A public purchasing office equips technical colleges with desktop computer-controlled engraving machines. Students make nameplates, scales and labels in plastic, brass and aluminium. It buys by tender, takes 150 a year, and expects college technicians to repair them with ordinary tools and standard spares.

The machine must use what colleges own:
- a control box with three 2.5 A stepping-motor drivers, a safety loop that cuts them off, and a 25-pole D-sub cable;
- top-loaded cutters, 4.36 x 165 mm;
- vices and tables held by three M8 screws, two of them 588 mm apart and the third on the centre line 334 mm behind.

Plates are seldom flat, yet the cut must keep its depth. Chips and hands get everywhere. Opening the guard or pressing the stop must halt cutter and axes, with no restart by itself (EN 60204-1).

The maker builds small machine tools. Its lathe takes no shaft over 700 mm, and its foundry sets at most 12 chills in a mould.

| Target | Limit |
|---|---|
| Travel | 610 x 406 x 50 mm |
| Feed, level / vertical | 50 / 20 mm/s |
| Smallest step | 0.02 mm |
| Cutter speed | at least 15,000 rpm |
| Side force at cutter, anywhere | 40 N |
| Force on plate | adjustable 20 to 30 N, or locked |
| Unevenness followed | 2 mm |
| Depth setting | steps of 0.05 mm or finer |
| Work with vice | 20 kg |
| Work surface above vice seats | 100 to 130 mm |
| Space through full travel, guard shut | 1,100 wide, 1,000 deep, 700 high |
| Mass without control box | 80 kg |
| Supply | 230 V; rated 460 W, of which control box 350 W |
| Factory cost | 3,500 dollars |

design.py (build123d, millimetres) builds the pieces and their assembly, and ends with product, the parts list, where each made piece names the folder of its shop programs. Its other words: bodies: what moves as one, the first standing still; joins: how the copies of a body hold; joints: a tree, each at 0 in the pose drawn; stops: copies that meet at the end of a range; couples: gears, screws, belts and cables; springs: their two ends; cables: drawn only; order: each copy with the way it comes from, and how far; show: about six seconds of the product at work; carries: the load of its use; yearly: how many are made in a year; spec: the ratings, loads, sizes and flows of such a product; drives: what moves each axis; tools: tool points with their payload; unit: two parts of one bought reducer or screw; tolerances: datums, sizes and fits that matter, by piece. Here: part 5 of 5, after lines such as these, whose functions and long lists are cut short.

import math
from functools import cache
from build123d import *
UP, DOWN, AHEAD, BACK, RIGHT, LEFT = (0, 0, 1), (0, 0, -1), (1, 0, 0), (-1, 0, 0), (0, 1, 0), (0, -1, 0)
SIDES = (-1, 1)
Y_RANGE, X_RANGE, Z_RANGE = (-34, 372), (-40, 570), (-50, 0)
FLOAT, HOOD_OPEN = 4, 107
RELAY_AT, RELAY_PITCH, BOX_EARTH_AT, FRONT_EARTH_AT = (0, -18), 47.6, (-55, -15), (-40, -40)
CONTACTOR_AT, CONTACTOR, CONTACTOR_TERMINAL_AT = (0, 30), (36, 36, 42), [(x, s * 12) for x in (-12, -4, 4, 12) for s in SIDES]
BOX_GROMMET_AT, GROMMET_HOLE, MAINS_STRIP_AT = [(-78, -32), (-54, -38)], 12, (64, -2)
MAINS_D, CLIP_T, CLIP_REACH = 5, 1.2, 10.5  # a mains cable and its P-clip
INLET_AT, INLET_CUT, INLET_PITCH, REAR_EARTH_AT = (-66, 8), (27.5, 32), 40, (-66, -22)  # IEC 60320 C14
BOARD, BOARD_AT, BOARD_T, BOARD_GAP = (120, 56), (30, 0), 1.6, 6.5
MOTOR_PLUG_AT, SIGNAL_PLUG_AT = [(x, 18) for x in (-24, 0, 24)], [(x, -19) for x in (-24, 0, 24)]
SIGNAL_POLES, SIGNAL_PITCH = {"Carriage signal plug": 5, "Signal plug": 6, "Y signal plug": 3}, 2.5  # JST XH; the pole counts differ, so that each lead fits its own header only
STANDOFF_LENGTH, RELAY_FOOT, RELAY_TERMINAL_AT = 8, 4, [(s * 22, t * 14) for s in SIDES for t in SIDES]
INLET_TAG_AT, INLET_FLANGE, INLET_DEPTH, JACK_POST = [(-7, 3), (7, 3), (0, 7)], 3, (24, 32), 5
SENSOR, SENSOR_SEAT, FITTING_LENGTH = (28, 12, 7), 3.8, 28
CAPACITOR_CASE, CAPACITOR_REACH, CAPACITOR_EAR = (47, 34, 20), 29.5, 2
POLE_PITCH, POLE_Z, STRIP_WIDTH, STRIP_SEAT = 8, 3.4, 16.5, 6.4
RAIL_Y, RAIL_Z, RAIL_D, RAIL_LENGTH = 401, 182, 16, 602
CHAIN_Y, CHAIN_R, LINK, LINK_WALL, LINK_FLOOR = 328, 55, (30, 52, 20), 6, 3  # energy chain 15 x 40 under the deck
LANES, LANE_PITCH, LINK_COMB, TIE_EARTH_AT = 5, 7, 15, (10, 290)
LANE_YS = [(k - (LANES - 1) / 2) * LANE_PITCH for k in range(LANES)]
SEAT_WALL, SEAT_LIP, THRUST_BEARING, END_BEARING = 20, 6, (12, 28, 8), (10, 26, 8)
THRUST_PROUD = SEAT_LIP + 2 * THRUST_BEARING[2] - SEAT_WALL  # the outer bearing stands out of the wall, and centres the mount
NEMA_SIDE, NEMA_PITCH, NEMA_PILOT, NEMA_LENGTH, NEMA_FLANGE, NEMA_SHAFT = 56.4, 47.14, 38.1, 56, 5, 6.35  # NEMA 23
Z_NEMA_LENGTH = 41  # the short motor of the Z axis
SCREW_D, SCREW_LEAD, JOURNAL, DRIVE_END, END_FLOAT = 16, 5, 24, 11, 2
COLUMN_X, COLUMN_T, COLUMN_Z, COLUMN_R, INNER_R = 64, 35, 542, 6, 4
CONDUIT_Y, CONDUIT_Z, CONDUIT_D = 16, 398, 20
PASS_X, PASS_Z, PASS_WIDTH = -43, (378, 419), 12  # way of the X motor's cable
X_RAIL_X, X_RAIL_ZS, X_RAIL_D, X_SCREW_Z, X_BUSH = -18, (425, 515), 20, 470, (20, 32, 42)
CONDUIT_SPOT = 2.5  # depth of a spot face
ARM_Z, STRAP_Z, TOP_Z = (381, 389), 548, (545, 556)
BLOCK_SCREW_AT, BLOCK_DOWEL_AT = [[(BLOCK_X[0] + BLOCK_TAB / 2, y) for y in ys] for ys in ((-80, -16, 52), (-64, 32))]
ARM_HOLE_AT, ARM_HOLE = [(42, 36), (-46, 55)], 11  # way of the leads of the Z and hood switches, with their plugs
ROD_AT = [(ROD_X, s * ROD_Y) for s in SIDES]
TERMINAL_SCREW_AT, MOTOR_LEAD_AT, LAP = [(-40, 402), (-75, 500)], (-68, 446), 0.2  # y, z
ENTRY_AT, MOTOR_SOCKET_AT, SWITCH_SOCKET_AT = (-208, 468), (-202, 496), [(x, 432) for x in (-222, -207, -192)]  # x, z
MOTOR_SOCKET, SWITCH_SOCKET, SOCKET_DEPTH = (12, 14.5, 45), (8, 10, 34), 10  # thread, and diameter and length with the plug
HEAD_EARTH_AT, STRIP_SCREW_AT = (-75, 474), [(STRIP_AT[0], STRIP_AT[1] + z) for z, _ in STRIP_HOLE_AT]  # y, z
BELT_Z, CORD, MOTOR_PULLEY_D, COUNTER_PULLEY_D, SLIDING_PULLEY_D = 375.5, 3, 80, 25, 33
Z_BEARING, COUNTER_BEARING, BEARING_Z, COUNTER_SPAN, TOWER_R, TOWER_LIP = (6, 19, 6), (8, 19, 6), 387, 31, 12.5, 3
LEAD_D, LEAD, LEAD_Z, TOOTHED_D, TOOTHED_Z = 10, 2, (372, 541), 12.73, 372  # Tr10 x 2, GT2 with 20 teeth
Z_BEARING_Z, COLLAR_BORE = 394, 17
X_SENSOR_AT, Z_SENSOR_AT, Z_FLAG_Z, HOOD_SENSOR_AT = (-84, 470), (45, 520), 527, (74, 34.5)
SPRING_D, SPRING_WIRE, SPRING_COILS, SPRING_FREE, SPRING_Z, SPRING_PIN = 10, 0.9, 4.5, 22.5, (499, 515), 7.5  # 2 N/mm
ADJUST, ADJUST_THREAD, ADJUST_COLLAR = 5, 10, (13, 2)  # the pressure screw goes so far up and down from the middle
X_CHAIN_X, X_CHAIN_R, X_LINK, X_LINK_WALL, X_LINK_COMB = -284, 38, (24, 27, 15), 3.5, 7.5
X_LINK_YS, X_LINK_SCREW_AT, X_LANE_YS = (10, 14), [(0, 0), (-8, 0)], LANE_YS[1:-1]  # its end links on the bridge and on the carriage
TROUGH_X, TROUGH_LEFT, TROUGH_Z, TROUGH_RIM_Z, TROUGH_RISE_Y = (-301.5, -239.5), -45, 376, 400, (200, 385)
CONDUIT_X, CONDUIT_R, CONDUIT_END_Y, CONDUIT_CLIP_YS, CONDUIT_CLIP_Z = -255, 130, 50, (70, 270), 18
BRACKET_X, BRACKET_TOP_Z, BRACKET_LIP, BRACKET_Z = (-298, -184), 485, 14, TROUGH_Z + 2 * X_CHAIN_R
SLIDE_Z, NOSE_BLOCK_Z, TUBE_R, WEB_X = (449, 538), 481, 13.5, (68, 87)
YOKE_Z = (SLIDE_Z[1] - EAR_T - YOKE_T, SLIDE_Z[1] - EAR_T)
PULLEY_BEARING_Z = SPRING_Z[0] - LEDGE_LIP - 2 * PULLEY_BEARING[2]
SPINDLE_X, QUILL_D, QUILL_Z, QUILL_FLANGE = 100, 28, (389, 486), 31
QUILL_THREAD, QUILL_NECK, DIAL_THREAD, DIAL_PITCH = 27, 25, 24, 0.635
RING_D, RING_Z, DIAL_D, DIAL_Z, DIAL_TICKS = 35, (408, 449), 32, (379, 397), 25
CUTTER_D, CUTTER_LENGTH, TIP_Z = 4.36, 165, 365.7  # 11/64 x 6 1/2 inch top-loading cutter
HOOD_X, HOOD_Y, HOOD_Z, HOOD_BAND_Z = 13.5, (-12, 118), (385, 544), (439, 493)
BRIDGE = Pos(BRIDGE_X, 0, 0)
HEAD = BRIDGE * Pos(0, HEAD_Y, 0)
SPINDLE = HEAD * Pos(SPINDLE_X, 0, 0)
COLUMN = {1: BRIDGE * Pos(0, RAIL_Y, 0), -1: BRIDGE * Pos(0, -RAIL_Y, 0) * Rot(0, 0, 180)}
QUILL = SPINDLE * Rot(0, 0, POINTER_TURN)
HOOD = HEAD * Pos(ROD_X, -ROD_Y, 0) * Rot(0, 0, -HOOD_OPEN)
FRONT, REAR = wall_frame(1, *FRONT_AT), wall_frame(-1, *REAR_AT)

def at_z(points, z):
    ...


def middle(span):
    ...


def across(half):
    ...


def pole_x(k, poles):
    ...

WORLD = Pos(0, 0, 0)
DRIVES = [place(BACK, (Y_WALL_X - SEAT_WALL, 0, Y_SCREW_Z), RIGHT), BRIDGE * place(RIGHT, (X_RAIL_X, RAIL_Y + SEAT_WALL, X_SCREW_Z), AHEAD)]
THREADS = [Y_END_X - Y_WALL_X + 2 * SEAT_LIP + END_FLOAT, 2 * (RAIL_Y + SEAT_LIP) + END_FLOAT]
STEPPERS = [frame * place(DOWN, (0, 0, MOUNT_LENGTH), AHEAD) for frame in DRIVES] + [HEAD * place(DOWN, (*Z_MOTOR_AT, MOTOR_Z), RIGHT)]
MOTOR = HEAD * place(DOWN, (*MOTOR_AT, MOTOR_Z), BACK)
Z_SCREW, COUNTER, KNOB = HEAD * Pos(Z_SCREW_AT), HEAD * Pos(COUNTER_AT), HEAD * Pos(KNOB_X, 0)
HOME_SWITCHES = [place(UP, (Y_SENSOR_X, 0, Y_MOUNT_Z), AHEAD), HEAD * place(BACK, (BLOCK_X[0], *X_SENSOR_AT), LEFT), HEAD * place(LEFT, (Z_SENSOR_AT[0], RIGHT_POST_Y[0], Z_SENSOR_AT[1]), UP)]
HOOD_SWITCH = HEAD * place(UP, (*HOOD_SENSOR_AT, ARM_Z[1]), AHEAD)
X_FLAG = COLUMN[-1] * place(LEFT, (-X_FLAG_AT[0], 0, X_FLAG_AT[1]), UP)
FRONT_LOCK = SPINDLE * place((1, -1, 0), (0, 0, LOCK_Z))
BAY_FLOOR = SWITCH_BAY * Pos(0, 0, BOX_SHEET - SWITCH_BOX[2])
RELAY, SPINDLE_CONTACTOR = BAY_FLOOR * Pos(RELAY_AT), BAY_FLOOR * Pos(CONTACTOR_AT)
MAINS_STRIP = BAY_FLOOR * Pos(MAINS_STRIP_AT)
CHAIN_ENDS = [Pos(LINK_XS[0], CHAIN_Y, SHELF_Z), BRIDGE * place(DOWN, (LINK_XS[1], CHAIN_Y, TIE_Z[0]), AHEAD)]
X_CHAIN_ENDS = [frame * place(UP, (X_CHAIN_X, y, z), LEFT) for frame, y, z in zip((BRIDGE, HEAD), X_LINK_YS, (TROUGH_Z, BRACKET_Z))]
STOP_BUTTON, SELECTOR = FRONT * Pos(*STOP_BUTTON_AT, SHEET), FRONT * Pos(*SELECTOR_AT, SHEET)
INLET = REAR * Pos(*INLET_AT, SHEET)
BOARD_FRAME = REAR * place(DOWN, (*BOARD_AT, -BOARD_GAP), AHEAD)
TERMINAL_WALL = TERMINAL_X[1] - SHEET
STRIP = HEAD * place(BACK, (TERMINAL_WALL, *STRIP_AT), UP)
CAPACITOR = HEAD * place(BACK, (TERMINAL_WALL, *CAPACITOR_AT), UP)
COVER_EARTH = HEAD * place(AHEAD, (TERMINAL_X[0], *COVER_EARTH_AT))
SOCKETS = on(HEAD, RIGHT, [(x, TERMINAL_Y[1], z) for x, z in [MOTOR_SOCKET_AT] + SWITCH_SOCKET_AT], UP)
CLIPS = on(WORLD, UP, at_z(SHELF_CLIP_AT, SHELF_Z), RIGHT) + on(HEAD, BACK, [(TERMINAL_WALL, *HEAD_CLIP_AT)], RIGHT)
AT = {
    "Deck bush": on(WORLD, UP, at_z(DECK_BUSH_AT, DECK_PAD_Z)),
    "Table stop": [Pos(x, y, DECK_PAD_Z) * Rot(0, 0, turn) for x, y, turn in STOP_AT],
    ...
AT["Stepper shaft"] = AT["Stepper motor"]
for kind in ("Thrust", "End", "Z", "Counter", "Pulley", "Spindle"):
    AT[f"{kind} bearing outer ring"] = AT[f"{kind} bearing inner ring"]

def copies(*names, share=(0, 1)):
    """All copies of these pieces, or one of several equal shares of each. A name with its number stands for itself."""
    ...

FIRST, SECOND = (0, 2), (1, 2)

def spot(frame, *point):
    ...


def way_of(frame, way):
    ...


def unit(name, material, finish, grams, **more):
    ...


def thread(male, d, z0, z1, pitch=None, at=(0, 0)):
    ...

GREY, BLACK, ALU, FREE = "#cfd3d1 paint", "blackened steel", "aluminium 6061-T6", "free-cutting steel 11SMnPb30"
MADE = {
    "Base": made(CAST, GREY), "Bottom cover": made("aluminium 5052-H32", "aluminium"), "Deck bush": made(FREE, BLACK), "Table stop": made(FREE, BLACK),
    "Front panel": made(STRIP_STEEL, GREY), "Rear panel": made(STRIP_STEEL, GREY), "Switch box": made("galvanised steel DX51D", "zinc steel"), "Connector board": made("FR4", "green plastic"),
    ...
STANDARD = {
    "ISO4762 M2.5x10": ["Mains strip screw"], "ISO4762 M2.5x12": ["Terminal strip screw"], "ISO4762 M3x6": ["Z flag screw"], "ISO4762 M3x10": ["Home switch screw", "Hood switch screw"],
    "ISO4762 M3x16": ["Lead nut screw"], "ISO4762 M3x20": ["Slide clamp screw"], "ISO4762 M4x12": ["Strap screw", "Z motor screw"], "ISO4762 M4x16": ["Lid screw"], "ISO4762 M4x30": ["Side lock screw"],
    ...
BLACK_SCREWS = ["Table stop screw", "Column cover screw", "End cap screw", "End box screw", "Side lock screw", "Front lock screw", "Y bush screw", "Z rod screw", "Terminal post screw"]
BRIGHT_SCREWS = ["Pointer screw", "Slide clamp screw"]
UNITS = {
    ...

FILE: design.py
    **{name: unit(f"terminal strip, {poles} poles, 2.5 mm2, 450 V, 24 A", "pa6", "white plastic", 2.2 * poles) for name, poles in (("Mains strip", 4), ("Terminal strip", 6))},
    "Run capacitor": unit("motor run capacitor 4 uF 450 V, potted case 47 x 34 x 20 with an ear, insulated leads", "pp", "black plastic", 42),
    "Cutter": unit("carbide-tipped engraving cutter 4.36 x 165, steel shank, tip 0.3", "steel", "steel", 19),
}
for axis, length in zip("YX", THREADS):
    name = f"ball screw and nut {SCREW_D} x {SCREW_LEAD}, thread {length} long, 13.5 kN"
    UNITS[f"{axis} ball screw"] = unit(name, "steel", "steel", round(1.45 * length + 45), threads=[thread(True, THRUST_BEARING[0], THRUST_PROUD, JOURNAL + SEAT_LIP - SEAT_WALL, 1)])
    UNITS[f"{axis} ball nut"] = unit(name, "steel", "steel", 220)

PIECES = {name: {"folder": name.lower().replace(" ", "_"), **entry} for name, entry in MADE.items()}
PIECES |= {name: {"bought": size, **({"finish": BLACK} if name in BLACK_SCREWS else {"finish": "zinc steel"} if name in BRIGHT_SCREWS else {})} for size, names in STANDARD.items() for name in names} | UNITS

TURNS_WITH_SCREW = ("Thrust bearing inner ring", "End bearing inner ring", "Circlip", "Bearing nut", "Coupling")
CARRIES_SCREW = ("Thrust bearing outer ring", "End bearing outer ring", "Thrust shim", "Motor mount", "Mount screw")
X_CHAIN_END = ("X chain end link", "X chain screw", "X chain nut")
BODIES = {
    "base": ["Base-1"],
    "Y screw": copies("Y ball screw", "Stepper shaft-1") + copies(*TURNS_WITH_SCREW, share=FIRST),
    "bridge": copies("Cross tie", "Nut block", "Nut block shim", "Nut block washer", "Nut block screw", "Tie screw", "Y ball nut", "Left column", "Right column", "Y ball bush", "Y bush screw", "Column cover", "Column cover screw", "Beam", "Beam dowel", "Diamond pin-1", "Diamond pin-2",
                     "Beam screw", "Beam cover", "Beam cover screw", "X rail", "X rail screw", "X flag screw", "X flag nut", "Chain end link-2", "Cable guard", "Guard screw", "Frame earth screw-2",
                     "End cap", "End cap insert", "End cap screw", "End box", "Short standoff", "Long standoff", "End box screw", "Conduit fitting", "Long buffer-2", "Short buffer-2", "Stepper motor-2",
                     "Chain arm", "Chain arm screw", "Chain trough", "Trough screw with thread lock", "Conduit clip", "Conduit clip screw")
    + copies("Ball nut screw", *X_CHAIN_END, share=FIRST) + copies("Chain link screw", *CARRIES_SCREW, share=SECOND),
    "X screw": copies("X ball screw", "Stepper shaft-2") + copies(*TURNS_WITH_SCREW, share=SECOND),
    "carriage": copies("Carriage block", "X ball bush", "X bush screw", "X ball nut", "Carriage arm", "Arm dowel", "Arm screw", "Left post", "Right post", "Post dowel", "Lower post screw", "Upper post screw", "Top plate", "Strap screw", "Z rod", "Z rod screw",
                       "Bearing block", "Bearing block screw", "Bearing collar", "Z bearing outer ring", "Counter bearing outer ring", "Z stepper motor", "Z motor screw", "Z belt", "Spindle motor", "Spindle motor screw", "Motor belt", "Belt tray",
                       "Tray standoff", "Tray screw", "Motor box", "Motor box screw", "Stay", "Stay screw", "Motor lid", "Lid screw", "Terminal box", "Terminal box screw", "Earth screw", "Terminal strip", "Terminal strip screw", "Run capacitor",
                       "Capacitor screw", "Cable clip-3", "Head clip screw", "Motor socket", "Motor socket nut", "Switch socket", "Switch socket nut", "Earth stud-4", "Earth nut-4",
                       "Terminal box grommet", "Terminal post", "Terminal post screw", "Terminal cover", "Chain bracket", "Bracket stud", "Bracket nut", "Entry grommet", "Home switch-2", "Home switch-3", "Home switch screw-2",
                       "Home switch screw-3", "Hood switch", "Hood switch screw", "Knob washer") + copies("Ball nut screw", *X_CHAIN_END, share=SECOND),
    "Z rotor": copies("Z stepper shaft", "Z motor pulley", "Toothed pulley screw-1"),
    "Z screw": copies("Z lead screw", "Z bearing inner ring", "Z bearing nut", "Z screw pulley", "Toothed pulley screw-2"),
    "Z nut": copies("Z lead nut", "Yoke", "Lead nut screw", "Float screw", "Z flag screw"),
    "slide": copies("Z slide", "Z ball bush", "Wave washer", "Slide clamp screw", "Side lock screw", "Front lock screw", "Quill", "Ring nut", "Spindle bearing outer ring", "Pulley bearing outer ring", "Spindle belt",
                    "Pointer", "Pointer insert", "Pointer screw", "Dial lock screw", "Pressure spring"),
    "spindle": copies("Spindle shaft", "Cutter guide", "Spindle bearing inner ring", "Spindle spacer", "Spindle pulley", "Cutter knob", "Cutter screw", "Cutter"),
    "sliding pulley": copies("Sliding pulley", "Pulley bearing inner ring", "Pulley circlip"),
    "countershaft": copies("Countershaft", "Counter bearing inner ring", "Counter spacer", "Counter pulley"),
    "spindle rotor": copies("Spindle motor shaft", "Motor pulley", "Pulley screw"),
    "dial": copies("Depth dial", "Nose"),
    "pressure screw": copies("Pressure screw"),
    "pressure knob": copies("Pressure knob", "Knob circlip", "Knob screw", "Pressure stem"),
    "hood": copies("Hood", "Hood magnet"),
    "stop head": copies("Stop button head"),
    "selector": copies("Selector switch knob"),
}


def joined(how, names, *hosts):
    """Each copy to its host; the hosts share the copies in turn."""
    found = copies(*names) if isinstance(names, tuple) else copies(names)
    return [[copy, copies(hosts[k * len(hosts) // len(found)])[0], how] for k, copy in enumerate(found)]


JOINS = [
    *joined("press", "Deck bush", "Base"), *joined("press", "Panel stud", "Front panel"), *joined("press", "Relay stud", "Switch box"), *joined("press", "Earth stud", "Switch box", "Rear panel", "Front panel", "Terminal cover"),
    *joined("press", "Board standoff", "Rear panel"), *joined("solder", ("Control socket", "Motor plug", *SIGNAL_POLES), "Connector board"),
    *joined("snap", "Switch box grommet", "Switch box"), *joined("snap", ("Terminal box grommet", "Entry grommet"), "Terminal box"), *joined("press", "Bracket stud", "Terminal box"),
    *joined("press", "Y dowel", "Y bracket", "End block", "End block"), *joined("press", "Diamond pin", "Left column", "Right column", "Y bracket"), *joined("press", "Beam dowel", "Beam"), *joined("press", "Arm dowel", "Carriage arm"),
    *joined("press", "Post dowel", "Left post", "Right post"), *joined("clamp", "Z ball bush", "Z slide"),
    *joined("press", "End bearing inner ring", "Y ball screw", "X ball screw"), *joined("snap", "Circlip", "Y ball screw", "X ball screw"), *joined("snap", "Knob circlip", "Pressure knob"),
    *joined("press", "Pulley bearing outer ring", "Z slide"), *joined("press", "Pulley bearing inner ring", "Sliding pulley"), *joined("snap", "Pulley circlip", "Sliding pulley"),
    *joined("clamp", "Coupling", "Y ball screw", "X ball screw"), *joined("clamp", "Coupling", "Stepper shaft-1", "Stepper shaft-2"),
    *joined("press", ("Z bearing outer ring", "Counter bearing outer ring"), "Bearing block"), *joined("press", "Spindle bearing outer ring-1", "Quill"), *joined("press", "Counter pulley", "Countershaft"), *joined("glue", "Hood magnet", "Hood"),
    *joined("glue", "Cutter guide", "Spindle shaft"), *joined("press", "End cap insert", "End cap"), *joined("press", "Pointer insert", "Pointer"),
]


def joint(name, kind, on_body, moves, frame, point, axis, **more):
    return {"name": name, "type": kind, "on": on_body, "moves": moves, "at": spot(frame, *point), "axis": way_of(frame, axis), **more}


JOINTS = [
    joint("Y", "slide", "base", "bridge", BRIDGE, (0, RAIL_Y, RAIL_Z), AHEAD, range=list(Y_RANGE)),
    joint("X", "slide", "bridge", "carriage", HEAD, (X_RAIL_X, 0, X_RAIL_ZS[0]), RIGHT, range=list(X_RANGE), after={"hood": HOOD_OPEN}),  # the hood's switch keeps the drives off until it is shut
    joint("Z", "slide", "carriage", "Z nut", Z_SCREW, (0, 0, YOKE_Z[0]), UP, range=list(Z_RANGE)),  # its trapezoidal thread locks itself
    joint("float", "slide", "Z nut", "slide", HEAD, (*ROD_AT[1], middle(SLIDE_Z)), UP, range=[0, FLOAT], after={"Z": Z_RANGE[0] / 2}),  # the nose floats wherever the slide has room under the top plate
    joint("spindle", "hinge", "slide", "spindle", SPINDLE, (0, 0, QUILL_Z[1]), DOWN),
    joint("Y screw", "hinge", "base", "Y screw", DRIVES[0], (0, 0, -SEAT_WALL / 2), UP),
    joint("X screw", "hinge", "bridge", "X screw", DRIVES[1], (0, 0, -SEAT_WALL / 2), UP),
    joint("Z screw", "hinge", "carriage", "Z screw", Z_SCREW, (0, 0, Z_BEARING_Z), DOWN),
    joint("Z rotor", "hinge", "carriage", "Z rotor", STEPPERS[2], (0, 0, 0), UP),
    joint("sliding pulley", "hinge", "slide", "sliding pulley", COUNTER, (0, 0, PULLEY_BEARING_Z), DOWN),
    joint("countershaft", "hinge", "carriage", "countershaft", COUNTER, (0, 0, BEARING_Z), DOWN),
    joint("spindle rotor", "hinge", "carriage", "spindle rotor", MOTOR, (0, 0, 0), UP),
    joint("depth", "screw", "slide", "dial", SPINDLE, (0, 0, DIAL_Z[1]), UP, pitch=DIAL_PITCH, range=[-4680, 360], comes_out=True, holds_by=["Dial lock screw-1", "Depth dial-1"]),
    joint("pressure", "screw", "Z nut", "pressure screw", KNOB, (0, 0, YOKE_Z[1]), UP, pitch=1, range=list(across(360 * ADJUST)), holds_by=["Pressure screw-1", "Yoke-1"]),  # the spring presses its fine thread
    joint("knob", "hinge", "carriage", "pressure knob", KNOB, (0, 0, TOP_Z[1]), UP),
    joint("hood", "hinge", "carriage", "hood", HOOD, (0, 0, middle(HOOD_Z)), UP, range=[0, HOOD_OPEN], holds_by="hand"),  # swung by hand, and held shut by its magnet on the right rod
    joint("stop button", "slide", "base", "stop head", STOP_BUTTON, (0, 0, 0), DOWN, range=[0, 4], holds_by=["Stop button head-1", "Stop button body-1"]),
    joint("selector", "hinge", "base", "selector", SELECTOR, (0, 0, 0), DOWN, range=[0, 90], holds_by=["Selector switch knob-1", "Selector switch body-1"]),
]


def put(way, *names, travel=60, share=(0, 1), frame=WORLD):
    found = list(names) if names[0][0] == "@" else copies(*names, share=share)
    return {"put": found, "from": way_of(frame, way), "travel": travel}


def start(*names):
    return {"put": copies(*names)}


def group(name, *steps):
    return {"group": name, "steps": list(steps)}


def bearing(way, kind, number, frame=WORLD, travel=60):
    return put(way, f"{kind} bearing inner ring-{number}", f"{kind} bearing outer ring-{number}", frame=frame, travel=travel)


def screw_drive(k):
    """Bearings, mount, coupling and motor of the Y (0) or X (1) screw. The end bearing is pressed on first, with an anvil on the screw's bare drive end."""
    own = {"frame": DRIVES[k], "share": (k, 2)}
    return [bearing(DOWN, "End", k + 1, DRIVES[k]), put(DOWN, "Circlip", **own),
            bearing(UP, "Thrust", 2 * k + 1, DRIVES[k]), bearing(UP, "Thrust", 2 * k + 2, DRIVES[k]), put(UP, "Bearing nut", **own), put(UP, "Thrust shim", **own), put(UP, "Motor mount", **own), put(UP, "Coupling", **own),
            put(UP, f"Stepper motor-{k + 1}", f"Stepper shaft-{k + 1}", **own), put(UP, "Mount screw", travel=120, **own)]


def column_steps(side):
    k, name = (0, "Left") if side < 0 else (1, "Right")
    own = {"frame": COLUMN[side], "share": (k, 2)}
    return group(f"{name} column", start(f"{name} column"), put(BACK, f"Y ball bush-{2 * k + 1}", **own), put(AHEAD, f"Y ball bush-{2 * k + 2}", **own), put(RIGHT, "Y bush screw", **own),
                 put(LEFT, "Long buffer-2" if k else "Short buffer-2", f"Diamond pin-{k + 1}", **own), put(BACK, "Conduit fitting") if k else put(LEFT, "@X flag", **own),
                 *([] if k else [put(LEFT, name, **own) for name in ("Column cover", "Column cover screw")]))


def x_chain_end(share):
    return [put(way, name, share=share) for way, name in zip((UP, UP, DOWN), X_CHAIN_END)]


def threaded(name):
    return {"put": copies(name), "in_place": "threaded"}  # a belt is stretched or slipped over its wheels


# The Y axis is lined up as it is built. The right rail is clocked parallel to the ball screw; the left one is tightened with the bridge run along it; the bridge is set square
# before the tie screws are tightened; and the nut block comes last, shimmed and set sideways with its nut beside the thrust bearings.
# The loom is plugged in at both ends. It is laid from the terminal box through X chain, conduit and right column before their covers are closed, and on through the Y chain once the bridge stands.
ORDER = [  # the cables are no steps of their own
    start("Base"), put(UP, "Deck bush"), put(UP, "Table stop"), put(UP, "Table stop screw"),
    put(RIGHT, "Cross tie", travel=900), put(LEFT, "Rail support-1"), put(RIGHT, "Rail support-2"), put(UP, "Y rail"), put(DOWN, "Rail screw", travel=200),
    group("Y drive", start("Y ball screw", "Y ball nut"), put(BACK, "Nut block", travel=200), put(AHEAD, "Ball nut screw", share=FIRST), group("Y bracket", start("Y bracket"), put(AHEAD, "Short buffer-1")), put(BACK, "@Y bracket", travel=160),
          group("end block", start("End block"), put(BACK, "Long buffer-1")), put(AHEAD, "@end block"), *screw_drive(0),
          put(UP, "Y dowel", "Diamond pin-3", "Home switch-1"), put(UP, "Home switch screw-1")),
    put(DOWN, "@Y drive", travel=200), put(DOWN, "Y bracket screw", "End block screw", travel=200),

    group("shaft", start("Spindle shaft"), put(DOWN, "Cutter guide")),
    group("spindle", start("Quill"), bearing(DOWN, "Spindle", 1), put(DOWN, "@shaft", travel=130), put(UP, "Spindle spacer", travel=120), put(UP, "Wave washer"), bearing(UP, "Spindle", 2), put(UP, "Spindle pulley")),
    group("yoke", start("Yoke"), put(RIGHT, "Z flag screw", travel=20), put(DOWN, "Pressure screw"), put(DOWN, "Pressure spring")),
    group("slide", start("Z slide"), put(DOWN, "Z ball bush", share=FIRST), put(UP, "Z ball bush", share=SECOND), put(LEFT, "Slide clamp screw", share=FIRST), put(RIGHT, "Slide clamp screw", share=SECOND),
          put(BACK, "@yoke"), put(UP, "Float screw"), bearing(DOWN, "Pulley", 1), bearing(DOWN, "Pulley", 2), {"put": copies("Sliding pulley"), "path": [[0, 0, 14.5], [-60, 0, 0]]}, put(DOWN, "Pulley circlip"),
          put(UP, "@spindle", travel=170), put(DOWN, "Ring nut", travel=80), put(RIGHT, "Side lock screw"), put(UP, "Front lock screw", frame=FRONT_LOCK), threaded("Spindle belt"),
          group("pointer", start("Pointer"), put(AHEAD, "Pointer insert", frame=QUILL)), put(DOWN, "@pointer"), put(AHEAD, "Pointer screw", frame=QUILL), put(DOWN, "Depth dial"), put(DOWN, "Nose"),
          put(AHEAD, "Dial lock screw", frame=QUILL), put(UP, "Cutter knob"), put(UP, "Cutter", travel=190), put(AHEAD, "Cutter screw")),
    group("shafts", start("Bearing block"), bearing(DOWN, "Z", 1), bearing(DOWN, "Z", 2), put(UP, "Z lead screw", "Z lead nut", travel=90), put(DOWN, "Z bearing nut"), put(DOWN, "Bearing collar"),
          put(DOWN, "Z screw pulley"), put(AHEAD, "Toothed pulley screw-2"), bearing(DOWN, "Counter", 1), put(UP, "Countershaft", travel=190), put(DOWN, "Counter spacer", travel=80), bearing(DOWN, "Counter", 2)),
    group("Z motor", start("Z stepper motor", "Z stepper shaft"), put(DOWN, "Z motor pulley"), put(RIGHT, "Toothed pulley screw-1")),
    group("X block", start("Carriage block"), put(LEFT, "X ball bush", share=FIRST), put(RIGHT, "X ball bush", share=SECOND), put(BACK, "X bush screw", "Home switch-2"), put(BACK, "Home switch screw-2"),
          put(RIGHT, "X ball screw", "X ball nut", travel=300), put(RIGHT, "Ball nut screw", share=SECOND)),
    group("right post", start("Right post"), put(LEFT, "Home switch-3"), put(LEFT, "Home switch screw-3")),
    group("chain bracket", start("Chain bracket"), *x_chain_end(SECOND)),
    group("terminal box", start("Terminal box"), put(LEFT, "Bracket stud"), put(RIGHT, "@chain bracket"), put(RIGHT, "Bracket nut", "Entry grommet"),
          put(RIGHT, "Motor socket", "Switch socket"), put(LEFT, "Motor socket nut", "Switch socket nut"), put(AHEAD, "Terminal box grommet")),
    group("top plate", start("Top plate"), put(UP, "Knob washer"), put(UP, "Pressure knob"), put(DOWN, "Knob circlip"), put(DOWN, "Pressure stem"), put(RIGHT, "Knob screw", travel=20)),
    group("carriage", start("Carriage arm"), put(UP, "Arm dowel"), put(UP, "@shafts"), put(DOWN, "Bearing block screw"), put(DOWN, "Counter pulley"), put(UP, "@Z motor"), put(UP, "Z motor screw", travel=90),
          put(UP, "Hood switch"), put(UP, "Hood switch screw"), put(UP, "Spindle motor", "Spindle motor shaft"), put(DOWN, "Spindle motor screw"), put(DOWN, "Motor pulley"), put(BACK, "Pulley screw"),
          put(UP, "Motor box", travel=200), put(DOWN, "Motor box screw"), put(UP, "Motor lid"), put(UP, "Lid screw"),
          put(BACK, "@terminal box"), put(BACK, "Terminal box screw", "Earth screw"), put(BACK, "Terminal strip", "Run capacitor", "Cable clip-3"), put(BACK, "Terminal strip screw", "Capacitor screw", "Head clip screw"),
          put(LEFT, "Terminal post", travel=80), put(RIGHT, "Terminal post screw", share=SECOND),
          put(UP, "@X block", travel=240), put(DOWN, "Arm screw"), put(UP, "Stay", travel=140), put(AHEAD, "Stay screw", travel=90),
          put(UP, "Left post", travel=180), put(UP, "@right post", travel=180), put(DOWN, "Lower post screw"), put(UP, "Post dowel"), put(UP, "@slide", travel=200), put(UP, "Lead nut screw"),
          group("hood", start("Hood"), put(BACK, "Hood magnet", frame=HOOD, travel=20)), put(LEFT, "@hood", travel=120),
          put(UP, "@top plate", travel=120), put(UP, "Strap screw", "Upper post screw"), put(UP, "Z rod", travel=200), put(AHEAD, "Z rod screw"),
          threaded("Z belt"), threaded("Motor belt"), put(DOWN, "Tray standoff"), put(DOWN, "Belt tray"), put(DOWN, "Tray screw")),
    group("X flag", start("X flag screw"), put(DOWN, "X flag nut", frame=X_FLAG)), column_steps(-1), column_steps(1),
    group("terminal cover", start("Terminal cover"), put(BACK, "Earth stud-4"), put(AHEAD, "Earth nut-4")),
    group("trough", start("Chain trough"), *x_chain_end(FIRST), put(UP, "Conduit clip"), put(DOWN, "Conduit clip screw"),
          put(RIGHT, "Chain arm"), put(LEFT, "Trough screw with thread lock", share=FIRST), put(BACK, "Trough screw with thread lock", share=SECOND)),
    group("bridge", start("Beam"), put(LEFT, "Beam dowel-1"), put(RIGHT, "Beam dowel-2"), put(BACK, "X rail"), put(AHEAD, "X rail screw"), put(AHEAD, "Beam cover", travel=80), put(DOWN, "Beam cover screw"),
          put(RIGHT, "@Right column"), put(RIGHT, "Beam screw", share=SECOND), put(LEFT, "@carriage", travel=900), put(LEFT, "@Left column"), put(LEFT, "Beam screw", share=FIRST),
          *screw_drive(1), put(BACK, "Short standoff"), put(AHEAD, "Long standoff"), put(RIGHT, "End box", travel=120), put(BACK, "End box screw-1"), put(AHEAD, "End box screw-2", travel=80),
          group("end cap", start("End cap"), put(UP, "End cap insert", travel=6.5)), put(LEFT, "@end cap"), put(UP, "End cap screw"), put(LEFT, "@trough"), put(LEFT, "Chain arm screw"),
          put(LEFT, "@terminal cover", travel=80), put(LEFT, "Terminal post screw", share=FIRST), put(LEFT, "Column cover-2"), put(LEFT, "Column cover screw", share=SECOND)),
    put(BACK, "@bridge", travel=420), put(UP, "Tie screw"), put(UP, "Cable guard"), put(UP, "Guard screw"),
    {"put": copies("Nut block shim"), "path": [[0, 110, 0], [0, 0, -200]]}, put(DOWN, "Nut block washer", travel=200), put(DOWN, "Nut block screw", travel=200),
    put(DOWN, "Chain end link-2", "Frame earth screw", travel=200), put(DOWN, "Chain link screw", share=SECOND, travel=200),

    group("front panel", start("Front panel"), put(UP, "Panel stud", "Earth stud-3", frame=FRONT), put(DOWN, "Earth nut-3", frame=FRONT), put(UP, "Stop button body", "Stop button head", frame=FRONT), put(DOWN, "Stop button contacts", frame=FRONT),
          put(UP, "Selector switch body", "Selector switch knob", frame=FRONT), put(DOWN, "Selector switch contacts", frame=FRONT)),
    put(UP, "@front panel", frame=FRONT),
    group("switch box", start("Switch box"), put(DOWN, "Relay stud", "Earth stud-1", "Switch box grommet", "Mains gland", frame=FRONT), put(UP, "Gland nut", "Earth nut-1", frame=FRONT), put(UP, "Spindle relay", "Contactor", "Mains strip", frame=FRONT),
          put(UP, "Relay nut", "Mains strip screw", frame=FRONT), put(DOWN, "Mains strip nut", frame=FRONT)),
    {"put": ["@switch box"], "path": [way_of(FRONT, (0, 0, -46)), [0, 0, -200]]}, put(DOWN, "Panel nut", frame=FRONT, travel=15),
    group("board", start("Connector board"), put(DOWN, "Control socket", frame=BOARD_FRAME), put(UP, "Motor plug", *SIGNAL_POLES, frame=BOARD_FRAME)),
    group("rear panel", start("Rear panel"), put(UP, "Board standoff", "Earth stud-2", "Mains inlet", frame=REAR), put(UP, "Inlet screw", frame=REAR), put(DOWN, "Inlet nut", "Earth nut-2", frame=REAR),
          put(DOWN, "@board", frame=REAR), put(DOWN, "Board screw", frame=REAR), put(UP, "Jack post", frame=REAR)),
    put(UP, "@rear panel", frame=REAR), put(UP, "Rear panel screw", frame=REAR),
    group("shelf", start("Chain shelf"), put(UP, "Chain end link-1", "Cable clip-1", "Cable clip-2"), put(UP, "Chain link screw-1", "Chain link screw-2", "Shelf clip screw"), put(DOWN, "Shelf nut")),
    put(DOWN, "@shelf"), put(DOWN, "Shelf screw"), put(DOWN, "Bottom cover"), put(DOWN, "Bottom cover screw", "Foot"),
]


def via(body, frame, *stations):
    """Stations of a cable on one body: a point and the way it runs there."""
    return [[body, spot(frame, *point), way_of(frame, way)] for point, way in stations]


def cable(d, *legs, finish="black rubber"):
    return {"d": d, "finish": finish, "through": [station for leg in legs for station in leg]}


def from_plug(k, motor):
    x, y = (MOTOR_PLUG_AT if motor else SIGNAL_PLUG_AT)[k]
    return via("base", BOARD_FRAME, ((x, y, BOARD_T + (16 if motor else 10)), UP))


def to_stepper(k, body, length=NEMA_LENGTH):
    return via(body, STEPPERS[k], ((0, -NEMA_SIDE / 2, 10 - length), RIGHT))


def to_switch(frame, body):
    return via(body, frame, ((-SENSOR[0] / 2, 0, SENSOR[2] / 2), AHEAD))


def chain(y, comb=LINK[0] / 2):
    """A line of the energy chain under the deck, from end link to end link."""
    ends = (comb, -LINK[0] / 2)
    return via("base", CHAIN_ENDS[0], *[((x, y, LINK[2] / 2), BACK) for x in ends]) + via("bridge", CHAIN_ENDS[1], *[((x, -y, LINK[2] / 2), AHEAD) for x in ends[::-1]])


def to_column(k):
    """From lane k of the chain through the cross-tie's fork, behind the guard, through the foot, and up the right column."""
    x = LANE_YS[-k]
    return chain(LANE_YS[k]) + via("bridge", BRIDGE, ((17 - 3 * k, 340 + 3.5 * k, 158 + k), (0.1 - 0.1 * k, 0.9, 0.45)), ((x + k - 1, 368.5, 170), (0.15 - 0.15 * k, 1, 0)), ((x, 382.5, 184), UP), ((x, 382.5, 188), UP),
                                   ((x, 396.5, 202), RIGHT), ((x, 402, 202), RIGHT), ((x, 417, 217), UP), ((PASS_X + 2, (408, 414, 426, 420)[k - 1], 378), UP))


def from_floor(k):
    """From the board along the floor, and round into lane k."""
    y = 256 - LANE_PITCH * k
    return via("base", WORLD, ((-200, y, 28), AHEAD), ((10, y, 28), AHEAD), ((39 + LANE_PITCH * k, 285, 30), RIGHT))


def conduit(aside=0, dz=0, inset=0):
    """From the right column in a quarter circle round the end of the carriage's way, and along the trough through its clips."""
    x, y, r, z = CONDUIT_X + CONDUIT_R, RAIL_Y + CONDUIT_Y - CONDUIT_R, CONDUIT_R + aside, TROUGH_Z + CONDUIT_CLIP_Z
    turns = [(math.sin(math.radians(a)), math.cos(math.radians(a))) for a in (0, 30, 60, 90)]
    return via("bridge", BRIDGE, ((CONDUIT_SPOT - COLUMN_X - 9 + inset, y + r, CONDUIT_Z + dz), BACK),
               *[((x - r * sin, y + r * cos, z + (CONDUIT_Z - z) * cos + dz), (-cos, -sin, 0)) for sin, cos in turns], ((x - r, CONDUIT_END_Y, z + dz), LEFT))


def x_chain(y, comb=X_LINK[0] / 2):
    """A line of the X chain, from end link to end link. Its lower run lies in the trough, and its upper run carries itself."""
    ends = (comb, -X_LINK[0] / 2)
    return via("bridge", X_CHAIN_ENDS[0], *[((x, y, X_LINK[2] / 2), BACK) for x in ends]) + via("carriage", X_CHAIN_ENDS[1], *[((x, y, X_LINK[2] / 2), AHEAD) for x in ends[::-1]])


def to_carriage(k, in_conduit, in_entry):
    """Through the conduit, round into lane k of the X chain, and along the bracket into the terminal box. In both bends the cables lie one above another."""
    lane, (x, z), r = X_CHAIN_X + X_LANE_YS[k], (ENTRY_AT[0] + in_entry[0], ENTRY_AT[1] + in_entry[1]), 3.2 * MAINS_D
    fixed, moving = [y - X_LINK[0] / 2 for y in X_LINK_YS]
    turn, low, high = fixed - LANE_PITCH * (2 - k), TROUGH_Z + (16, 10, 4)[k], BRACKET_Z + (9, 3.5, 15)[k]
    return (conduit(*in_conduit, 18) + via("bridge", BRIDGE, ((lane + 2 * r, turn, low), LEFT), ((lane + r, turn - r, low), BACK)) + x_chain(X_LANE_YS[k])
            + via("carriage", HEAD, ((lane + 1.5 * r, moving - r, high), AHEAD), ((x - 1.5 * r, moving - r, high), AHEAD), ((x, moving - 2 * r, z), LEFT)))


def to_socket(k, way=RIGHT):
    """The inner end of a socket in the terminal box: that of the Z motor, or of the Z, hood or X switch."""
    return via("carriage", SOCKETS[k], ((0, 0, -SOCKET_DEPTH), UP if way == RIGHT else DOWN))


def from_socket(k):
    return via("carriage", SOCKETS[k], ((0, 0, (SWITCH_SOCKET if k else MOTOR_SOCKET)[2]), UP))


def under_beam(s):
    """Over the Z motor, down through the arm, forward in the belt tray, and up again. Two leads lie side by side."""
    (x1, y1), (x0, y0), z = *ARM_HOLE_AT, BELT_Z - 1 + 1.7 * s
    return via("carriage", HEAD, ((-180, 34 - 3 * s, 441), AHEAD), ((-80, y0 + 1.7 * s, 446), AHEAD), ((x0 + 1.7 * s, y0, 420), DOWN), ((x0 + 1.7 * s, y0, 386), DOWN), ((-34, 58.5, z), AHEAD), ((14, 58, z), AHEAD),
               ((33, 44, z), (0.6, -0.8, 0)), ((x1 - 1.7 * s, y1, 386), UP))


def through_bay(k, way, aside=(0, 0)):
    x, y = BOX_GROMMET_AT[k]
    return via("base", BAY_FLOOR, *[((x + aside[0], y + aside[1], z), (0, 0, way)) for z in (-6, 3)[::way]])


def through_gland(k, way):
    return via("base", AT["Mains gland"][k], *[((0, 0, z), (0, 0, -way)) for z in (22, -8)[::way]])


def through_clip(k, body, way):
    return via(body, CLIPS[k], *[((-CLIP_REACH, y, MAINS_D / 2 + CLIP_T), (0, way, 0)) for y in across(5)[::way]])


def contact(frame, x, end):
    return via("base", frame, ((x, -15, -38), (0, end, 0)))


def relay_terminal(k, way):
    return via("base", RELAY, ((*RELAY_TERMINAL_AT[k], 20), way))


def contactor_terminal(k, side, way):
    """Its pairs are the coil, the holding contact, the drives' loop and the spindle's live."""
    return via("base", SPINDLE_CONTACTOR, ((*CONTACTOR_TERMINAL_AT[2 * k + (side > 0)], CONTACTOR[2] - 3), way))


def pole(k, side, way):
    return via("carriage", STRIP, ((pole_x(k, 6), side * STRIP_WIDTH / 2, POLE_Z), (0, way, 0)))


def mains_pole(k, side, way):
    """Its poles are switched live, neutral, earth and live."""
    return via("base", MAINS_STRIP, ((pole_x(k, 4), side * STRIP_WIDTH / 2, POLE_Z), (0, way, 0)))


def from_inlet(k):
    return via("base", INLET, ((*INLET_TAG_AT[k], -INLET_DEPTH[1]), DOWN))


def frame_earth(k, way):
    return via(("base", "bridge")[k], AT["Frame earth screw"][k], ((0, 0, 2.2), way))


# Supply rails and what hangs on them
# 230 V AC, 0.5 A, from the fused inlet through two clips and a gland to the mains strip. Live goes on through stop button (first contact), contactor and relay, and back to the strip;
#   the spindle cable takes switched live, neutral and earth from there, by gland, both chains and clip, to the carriage's strip, the spindle motor (95 W), its brake (10 W), which is released only while the motor has current, and its run capacitor.
#   Earth goes from the inlet to the studs of rear panel, switch box, front panel and terminal cover, and to the earth screws of base, bridge and carriage.
# 36 V DC from three chopper drivers in the control box: D socket (5 A), board, VH plugs (10 A), 4 x 0.5 mm2 cables to the Y and X steppers (2.5 A a phase)
#   and, by a 4 A socket on the carriage, to the Z stepper. Its driver is set to 1.5 A a phase: 0.33 N m, so that it stalls at 300 N.
# 24 V DC, 0.15 A, from the control box: D socket, fuse on the board, XH plugs; three home switches, the relay's input, and the contactor's coil.
#   The Y switch senses the cross-tie's edge, the X and Z switches the heads of their flag screws, some millimetres before the stops.
#   The coil hangs on the hood's switch, the stop button's second contact and the selector. START pulls it in, and it holds itself; once dropped, it stays out until START is turned again.
#   Its third contact closes the loop of the drivers' contactor in the control box, which also reads the hood's switch. No stepper has a brake, an encoder or a fan.
EARTH, LIVE, CONTROL = "green plastic", "brown plastic", "blue plastic"
CABLES = [
    cable(MAINS_D, from_inlet(0), through_clip(0, "base", -1), through_clip(1, "base", -1), via("base", WORLD, ((70, 278, 54), AHEAD)), through_gland(1, 1), mains_pole(3, -1, 1)),  # live and neutral
    cable(2.5, mains_pole(3, 1, 1), via("base", STOP_BUTTON, ((-3, -7, -45), UP)), finish=LIVE),
    cable(2.5, contact(STOP_BUTTON, -5, -1), via("base", BAY_FLOOR, ((56, 8, 36), BACK), ((24, 14, 52), BACK)), contactor_terminal(3, -1, DOWN), finish=LIVE),
    cable(2.5, contactor_terminal(3, 1, UP), via("base", BAY_FLOOR, ((22, 34, 52), (0.7, -0.7, 0)), ((26, 8, 42), LEFT)), relay_terminal(3, DOWN), finish=LIVE),
    cable(2.5, relay_terminal(2, UP), via("base", BAY_FLOOR, ((36, -14, 38), RIGHT), ((46, 22, 14), DOWN)), mains_pole(0, 1, -1), finish=LIVE),
    cable(2.5, from_inlet(2), via("base", REAR, ((REAR_EARTH_AT[0], -3, -46), LEFT), ((*REAR_EARTH_AT, -8.5), UP)), finish=EARTH),
    cable(2.5, via("base", REAR, ((*REAR_EARTH_AT, -8.5), DOWN)), via("base", WORLD, ((-200, 255, 52), AHEAD), ((180, 145, 60), AHEAD)), through_bay(1, 1, (-1.5, 0)), via("base", BAY_FLOOR, ((-55, -27, 24), RIGHT), ((*BOX_EARTH_AT, 9), DOWN)), finish=EARTH),
    cable(2.5, via("base", BAY_FLOOR, ((*BOX_EARTH_AT, 9), UP)), via("base", FRONT, ((*FRONT_EARTH_AT, -8.5), UP)), finish=EARTH),
    cable(2.5, via("base", BAY_FLOOR, ((*BOX_EARTH_AT, 9), UP), ((-46, 0, 20), RIGHT), ((-30, 8.2, 10), AHEAD), ((26, 8.2, 10), AHEAD), ((56, 24, 6), AHEAD)), mains_pole(2, 1, -1), finish=EARTH),
    cable(2.5, via("base", BAY_FLOOR, ((*BOX_EARTH_AT, 9), UP), ((-52, -27, 21), LEFT)), through_bay(1, -1, (1.5, 0)), via("base", WORLD, ((210, 170, 50), RIGHT), ((225, 350, 50), RIGHT)), frame_earth(0, DOWN), finish=EARTH),
    cable(2.5, frame_earth(0, UP), via("base", WORLD, ((200, 350, 62), (-0.7, -0.7, 0)), ((70, 312, 50), BACK)), chain(LANE_YS[0]), frame_earth(1, DOWN), finish=EARTH),
    cable(3, from_plug(1, False), via("base", WORLD, ((-200, 160, 45), AHEAD), ((180, 120, 50), AHEAD)), through_bay(0, 1, (1.7, -1)), via("base", BAY_FLOOR, ((-50, -32, 36), AHEAD)), relay_terminal(0, DOWN)),  # relay input
    cable(3, from_plug(1, False), via("base", WORLD, ((-200, 156, 45), AHEAD), ((180, 116, 50), AHEAD)), through_bay(0, 1, (-1.7, -1)), via("base", BAY_FLOOR, ((-50, -28, 44), AHEAD), ((0, -8, 46), AHEAD), ((50, 24, 28), AHEAD)),
          via("base", STOP_BUTTON, ((-10, 0, -38), AHEAD))),  # 24 V from the hood's switch
    cable(2, contact(STOP_BUTTON, 5, -1), via("base", BAY_FLOOR, ((50, 0, 44), BACK), ((-50, 2, 36), BACK)), contact(SELECTOR, -5, 1), finish=CONTROL),
    cable(2, contact(SELECTOR, 5, -1), via("base", BAY_FLOOR, ((-50, 8, 44), AHEAD), ((-16, 10, 52), AHEAD)), contactor_terminal(1, -1, DOWN), finish=CONTROL),  # at I
    cable(2, via("base", SELECTOR, ((10, 0, -38), AHEAD)), via("base", BAY_FLOOR, ((-26, 42, 50), AHEAD)), contactor_terminal(0, 1, DOWN), finish=CONTROL),  # at START
    cable(2, contactor_terminal(1, 1, UP), via("base", BAY_FLOOR, ((-8, 46, 52), BACK)), contactor_terminal(0, 1, DOWN), finish=CONTROL),
    cable(3, from_plug(1, False), via("base", WORLD, ((-200, 152, 45), AHEAD), ((180, 112, 50), AHEAD)), through_bay(0, 1, (0, 1.9)), via("base", BAY_FLOOR, ((-56, -14, 48), (0.7, 0.7, 0)), ((-24, 18, 52), AHEAD)),
          contactor_terminal(0, -1, DOWN)),  # the coil's return, and the drives' loop

    cable(5, from_plug(2, True), via("base", WORLD, ((-268, 115, 55), LEFT), ((-294, 30, 58), LEFT)), to_stepper(0, "base")),
    cable(3, from_plug(2, False), via("base", WORLD, ((-280, 125, 110), LEFT), ((-300, 90, 140), LEFT), ((-306, 56, 158), LEFT), ((-306, 24, 160), LEFT)), to_switch(HOME_SWITCHES[0], "base")),
    cable(5, from_plug(1, True), from_floor(3), to_column(3), via("bridge", BRIDGE, ((PASS_X, 426, 400), UP), ((PASS_X + 2, 446, 420), RIGHT), ((X_RAIL_X, 488, 420), RIGHT)), to_stepper(1, "bridge")),
    cable(5, from_plug(0, True), from_floor(2), to_column(2), to_carriage(0, (3, 2), (-4, -2)), via("carriage", HEAD, ((-207, -56, 481), UP)), to_socket(0)),
    cable(5, from_socket(0), via("carriage", HEAD, ((-170, 44, 478), (0.8, 0, -0.6))), to_stepper(2, "carriage", Z_NEMA_LENGTH)),
    cable(4, from_plug(0, False), from_floor(4), to_column(4), to_carriage(1, (-3, 3), (1, -5)), via("carriage", HEAD, ((-207, -54, 447), DOWN)), to_socket(2)),  # five cores, for the carriage's three switches
    *[cable(2, to_socket(2, LEFT), to_socket(k), finish=CONTROL) for k in (1, 3)],
    cable(3, from_socket(1), under_beam(1), via("carriage", HEAD, ((44, 39, 470), UP)), to_switch(HOME_SWITCHES[2], "carriage")),
    cable(3, from_socket(2), under_beam(-1), to_switch(HOOD_SWITCH, "carriage")),
    cable(3, from_socket(3), via("carriage", HEAD, ((-172, 22, 446), (0.8, 0, 0.6)), ((-90, 20, 460), AHEAD), ((-60, -10, 466), LEFT), ((-43, -52, X_SENSOR_AT[1]), LEFT)), to_switch(HOME_SWITCHES[1], "carriage")),
    cable(MAINS_D, mains_pole(0, -1, -1), through_gland(0, -1), via("base", WORLD, ((190, 262, 62), (-0.8, 0.6, 0)), ((70, 321, 50), BACK)), to_column(1), to_carriage(2, (-1, -3), (3.5, 1)),
          via("carriage", HEAD, ((-208, -66, 446), (0.4, -0.6, -0.7)), ((-196, -82, 439), (0.9, -0.4, 0))), through_clip(2, "carriage", -1), pole(3, -1, 1)),  # spindle supply with earth
    cable(5, pole(0, -1, -1), via("carriage", HEAD, ((-196, -74, 455), DOWN), ((-184, *MOTOR_LEAD_AT), AHEAD), ((-160, *MOTOR_LEAD_AT), AHEAD))),  # motor lead
    *[cable(2, pole(k, 1, 1), via("carriage", CAPACITOR, ((CAPACITOR_CASE[0] / 2 - CAPACITOR_REACH, y, CAPACITOR_CASE[2] / 2), BACK)), finish=LIVE) for k, y in ((0, 9), (1, 13))],
    cable(2, pole(4, -1, -1), via("carriage", HEAD, ((TERMINAL_WALL - 2.2, *HEAD_EARTH_AT), AHEAD)), finish=EARTH),
    cable(2, pole(4, 1, 1), via("carriage", HEAD, ((-200, -48, 478), (-0.7, -0.3, -0.6)), ((-220, -74, 450), DOWN)), via("carriage", COVER_EARTH, ((0, 0, 10), DOWN)), finish=EARTH),
    cable(CONDUIT_D, conduit(), finish="black plastic"),
    *[cable(LINK_WALL, chain(y, 0), finish="black plastic") for y in across((LINK[1] - LINK_WALL) / 2)],
    *[cable(X_LINK_WALL, x_chain(y, 0), finish="black plastic") for y in across((X_LINK[1] - X_LINK_WALL) / 2)],
]

product = {
    "name": "Gravograph moving-bridge CNC engraving machine",
    "yearly": 150,
    "pieces": PIECES,
    "bodies": BODIES,
    "joins": JOINS,
    "joints": JOINTS,
    "stops": [{"joint": name, "at": at, "between": between} for name, at, between in (
        ("Y", Y_RANGE[0], ["Nut block-1", "Short buffer-1"]), ("Y", Y_RANGE[1], ["Nut block-1", "Long buffer-1"]),
        ("X", X_RANGE[0], ["Carriage block-1", "Short buffer-2"]), ("X", X_RANGE[1], ["Carriage block-1", "Long buffer-2"]),
        ("Z", Z_RANGE[0], ["Z slide-1", "Bearing block-1"]), ("Z", Z_RANGE[1], ["Float screw-1", "Top plate-1"]),
        ("float", 0, ["Z slide-1", "Yoke-1"]), ("float", FLOAT, ["Z slide-1", "Float screw-1"]),
        ("pressure", -360 * ADJUST, ["Pressure screw-1", "Z slide-1"]), ("pressure", 360 * ADJUST, ["Pressure screw-1", "Yoke-1"]),
        ("hood", 0, ["Hood-1", "Left post-1"]), ("hood", HOOD_OPEN, ["Hood magnet-1", "Z rod-2"]))],
    "couples": [
        {"follows": "Y screw", "drive": "Y", "ratio": 360 / SCREW_LEAD, "between": ["Y ball screw-1", "Y ball nut-1"], "unit": True},
        {"follows": "X screw", "drive": "X", "ratio": -360 / SCREW_LEAD, "between": ["X ball screw-1", "X ball nut-1"], "unit": True},
        {"follows": "Z screw", "drive": "Z", "ratio": 360 / LEAD, "between": ["Z lead screw-1", "Z lead nut-1"], "unit": True},
        {"follows": "Z rotor", "drive": "Z screw", "between": ["Z motor pulley-1", "Z screw pulley-1"], "belt": "Z belt-1"},
        {"follows": "sliding pulley", "drive": "spindle", "between": ["Sliding pulley-1", "Spindle pulley-1"], "belt": "Spindle belt-1"},
        {"follows": "countershaft", "drive": "sliding pulley", "ratio": 1, "between": ["Countershaft-1", "Sliding pulley-1"]},
        {"follows": "spindle rotor", "drive": "countershaft", "between": ["Motor pulley-1", "Counter pulley-1"], "belt": "Motor belt-1"},
        {"follows": "knob", "drive": "pressure", "ratio": 1, "between": ["Pressure stem-1", "Pressure screw-1"]},
    ],
    "springs": [{"copy": "Pressure spring-1", "from": ["slide", spot(KNOB, 0, 0, SPRING_Z[0])], "to": ["pressure screw", spot(KNOB, 0, 0, SPRING_Z[1])]}],
    "drives": [
        {"joint": "Y", "by": ["Stepper motor-1", "Stepper shaft-1"], "rated": 500, "peak": 1000, "speed": 50},
        {"joint": "X", "by": ["Stepper motor-2", "Stepper shaft-2"], "rated": 500, "peak": 1000, "speed": 50},
        {"joint": "Z", "by": ["Z stepper motor-1", "Z stepper shaft-1"], "rated": 150, "peak": 300, "speed": 20},
        {"joint": "spindle", "by": ["Spindle motor-1", "Spindle motor shaft-1"], "rated": 0.023, "peak": 0.04, "speed": 99000},
    ],
    "tools": [{"on": "Cutter-1", "at": spot(SPINDLE, 0, 0, TIP_Z), "payload_kg": 0}],  # the work lies on a vice or table, 96 to 146 above the deck
    "cables": CABLES,
    "tolerances": {name: {"general": "ISO 2768-mK", "features": [{"at": list(p), "position": 0.02} for p in at_z(BLOCK_DOWEL_AT, ARM_Z[1] + 3 * s)]} for name, s in zip(("Carriage arm", "Carriage block"), SIDES)},
    "order": ORDER,
    "show": [
        {"move": {"hood": HOOD_OPEN}, "seconds": 0.8},
        {"move": {"X": 200, "Y": 120, "spindle": 720}, "seconds": 1.2},
        {"move": {"Z": Z_RANGE[0], "spindle": 1440}, "seconds": 0.6},
        {"move": {"X": 520, "spindle": 2880}, "seconds": 1.1, "steady": True},
        {"move": {"Y": 340, "spindle": 4320}, "seconds": 0.9, "steady": True},
        {"move": {"X": 200, "Y": 120, "spindle": 5760}, "seconds": 1.1, "steady": True},
        {"move": {"Z": 0, "spindle": 6480}, "seconds": 0.5},
    ],
    "carries": [{"on": ["Base-1"], "newtons": 200}],
    "spec": {
        "grams": 68000,
        "volts": 230, "watts": 460,  # the limit; 105 for the spindle's motor and brake, and 350 for the drivers in the control box
        "loads": [{"on": "Cutter-1", "newtons": 40, "way": list(RIGHT), "at": spot(SPINDLE, 0, 0, TIP_Z)}],
    },
}
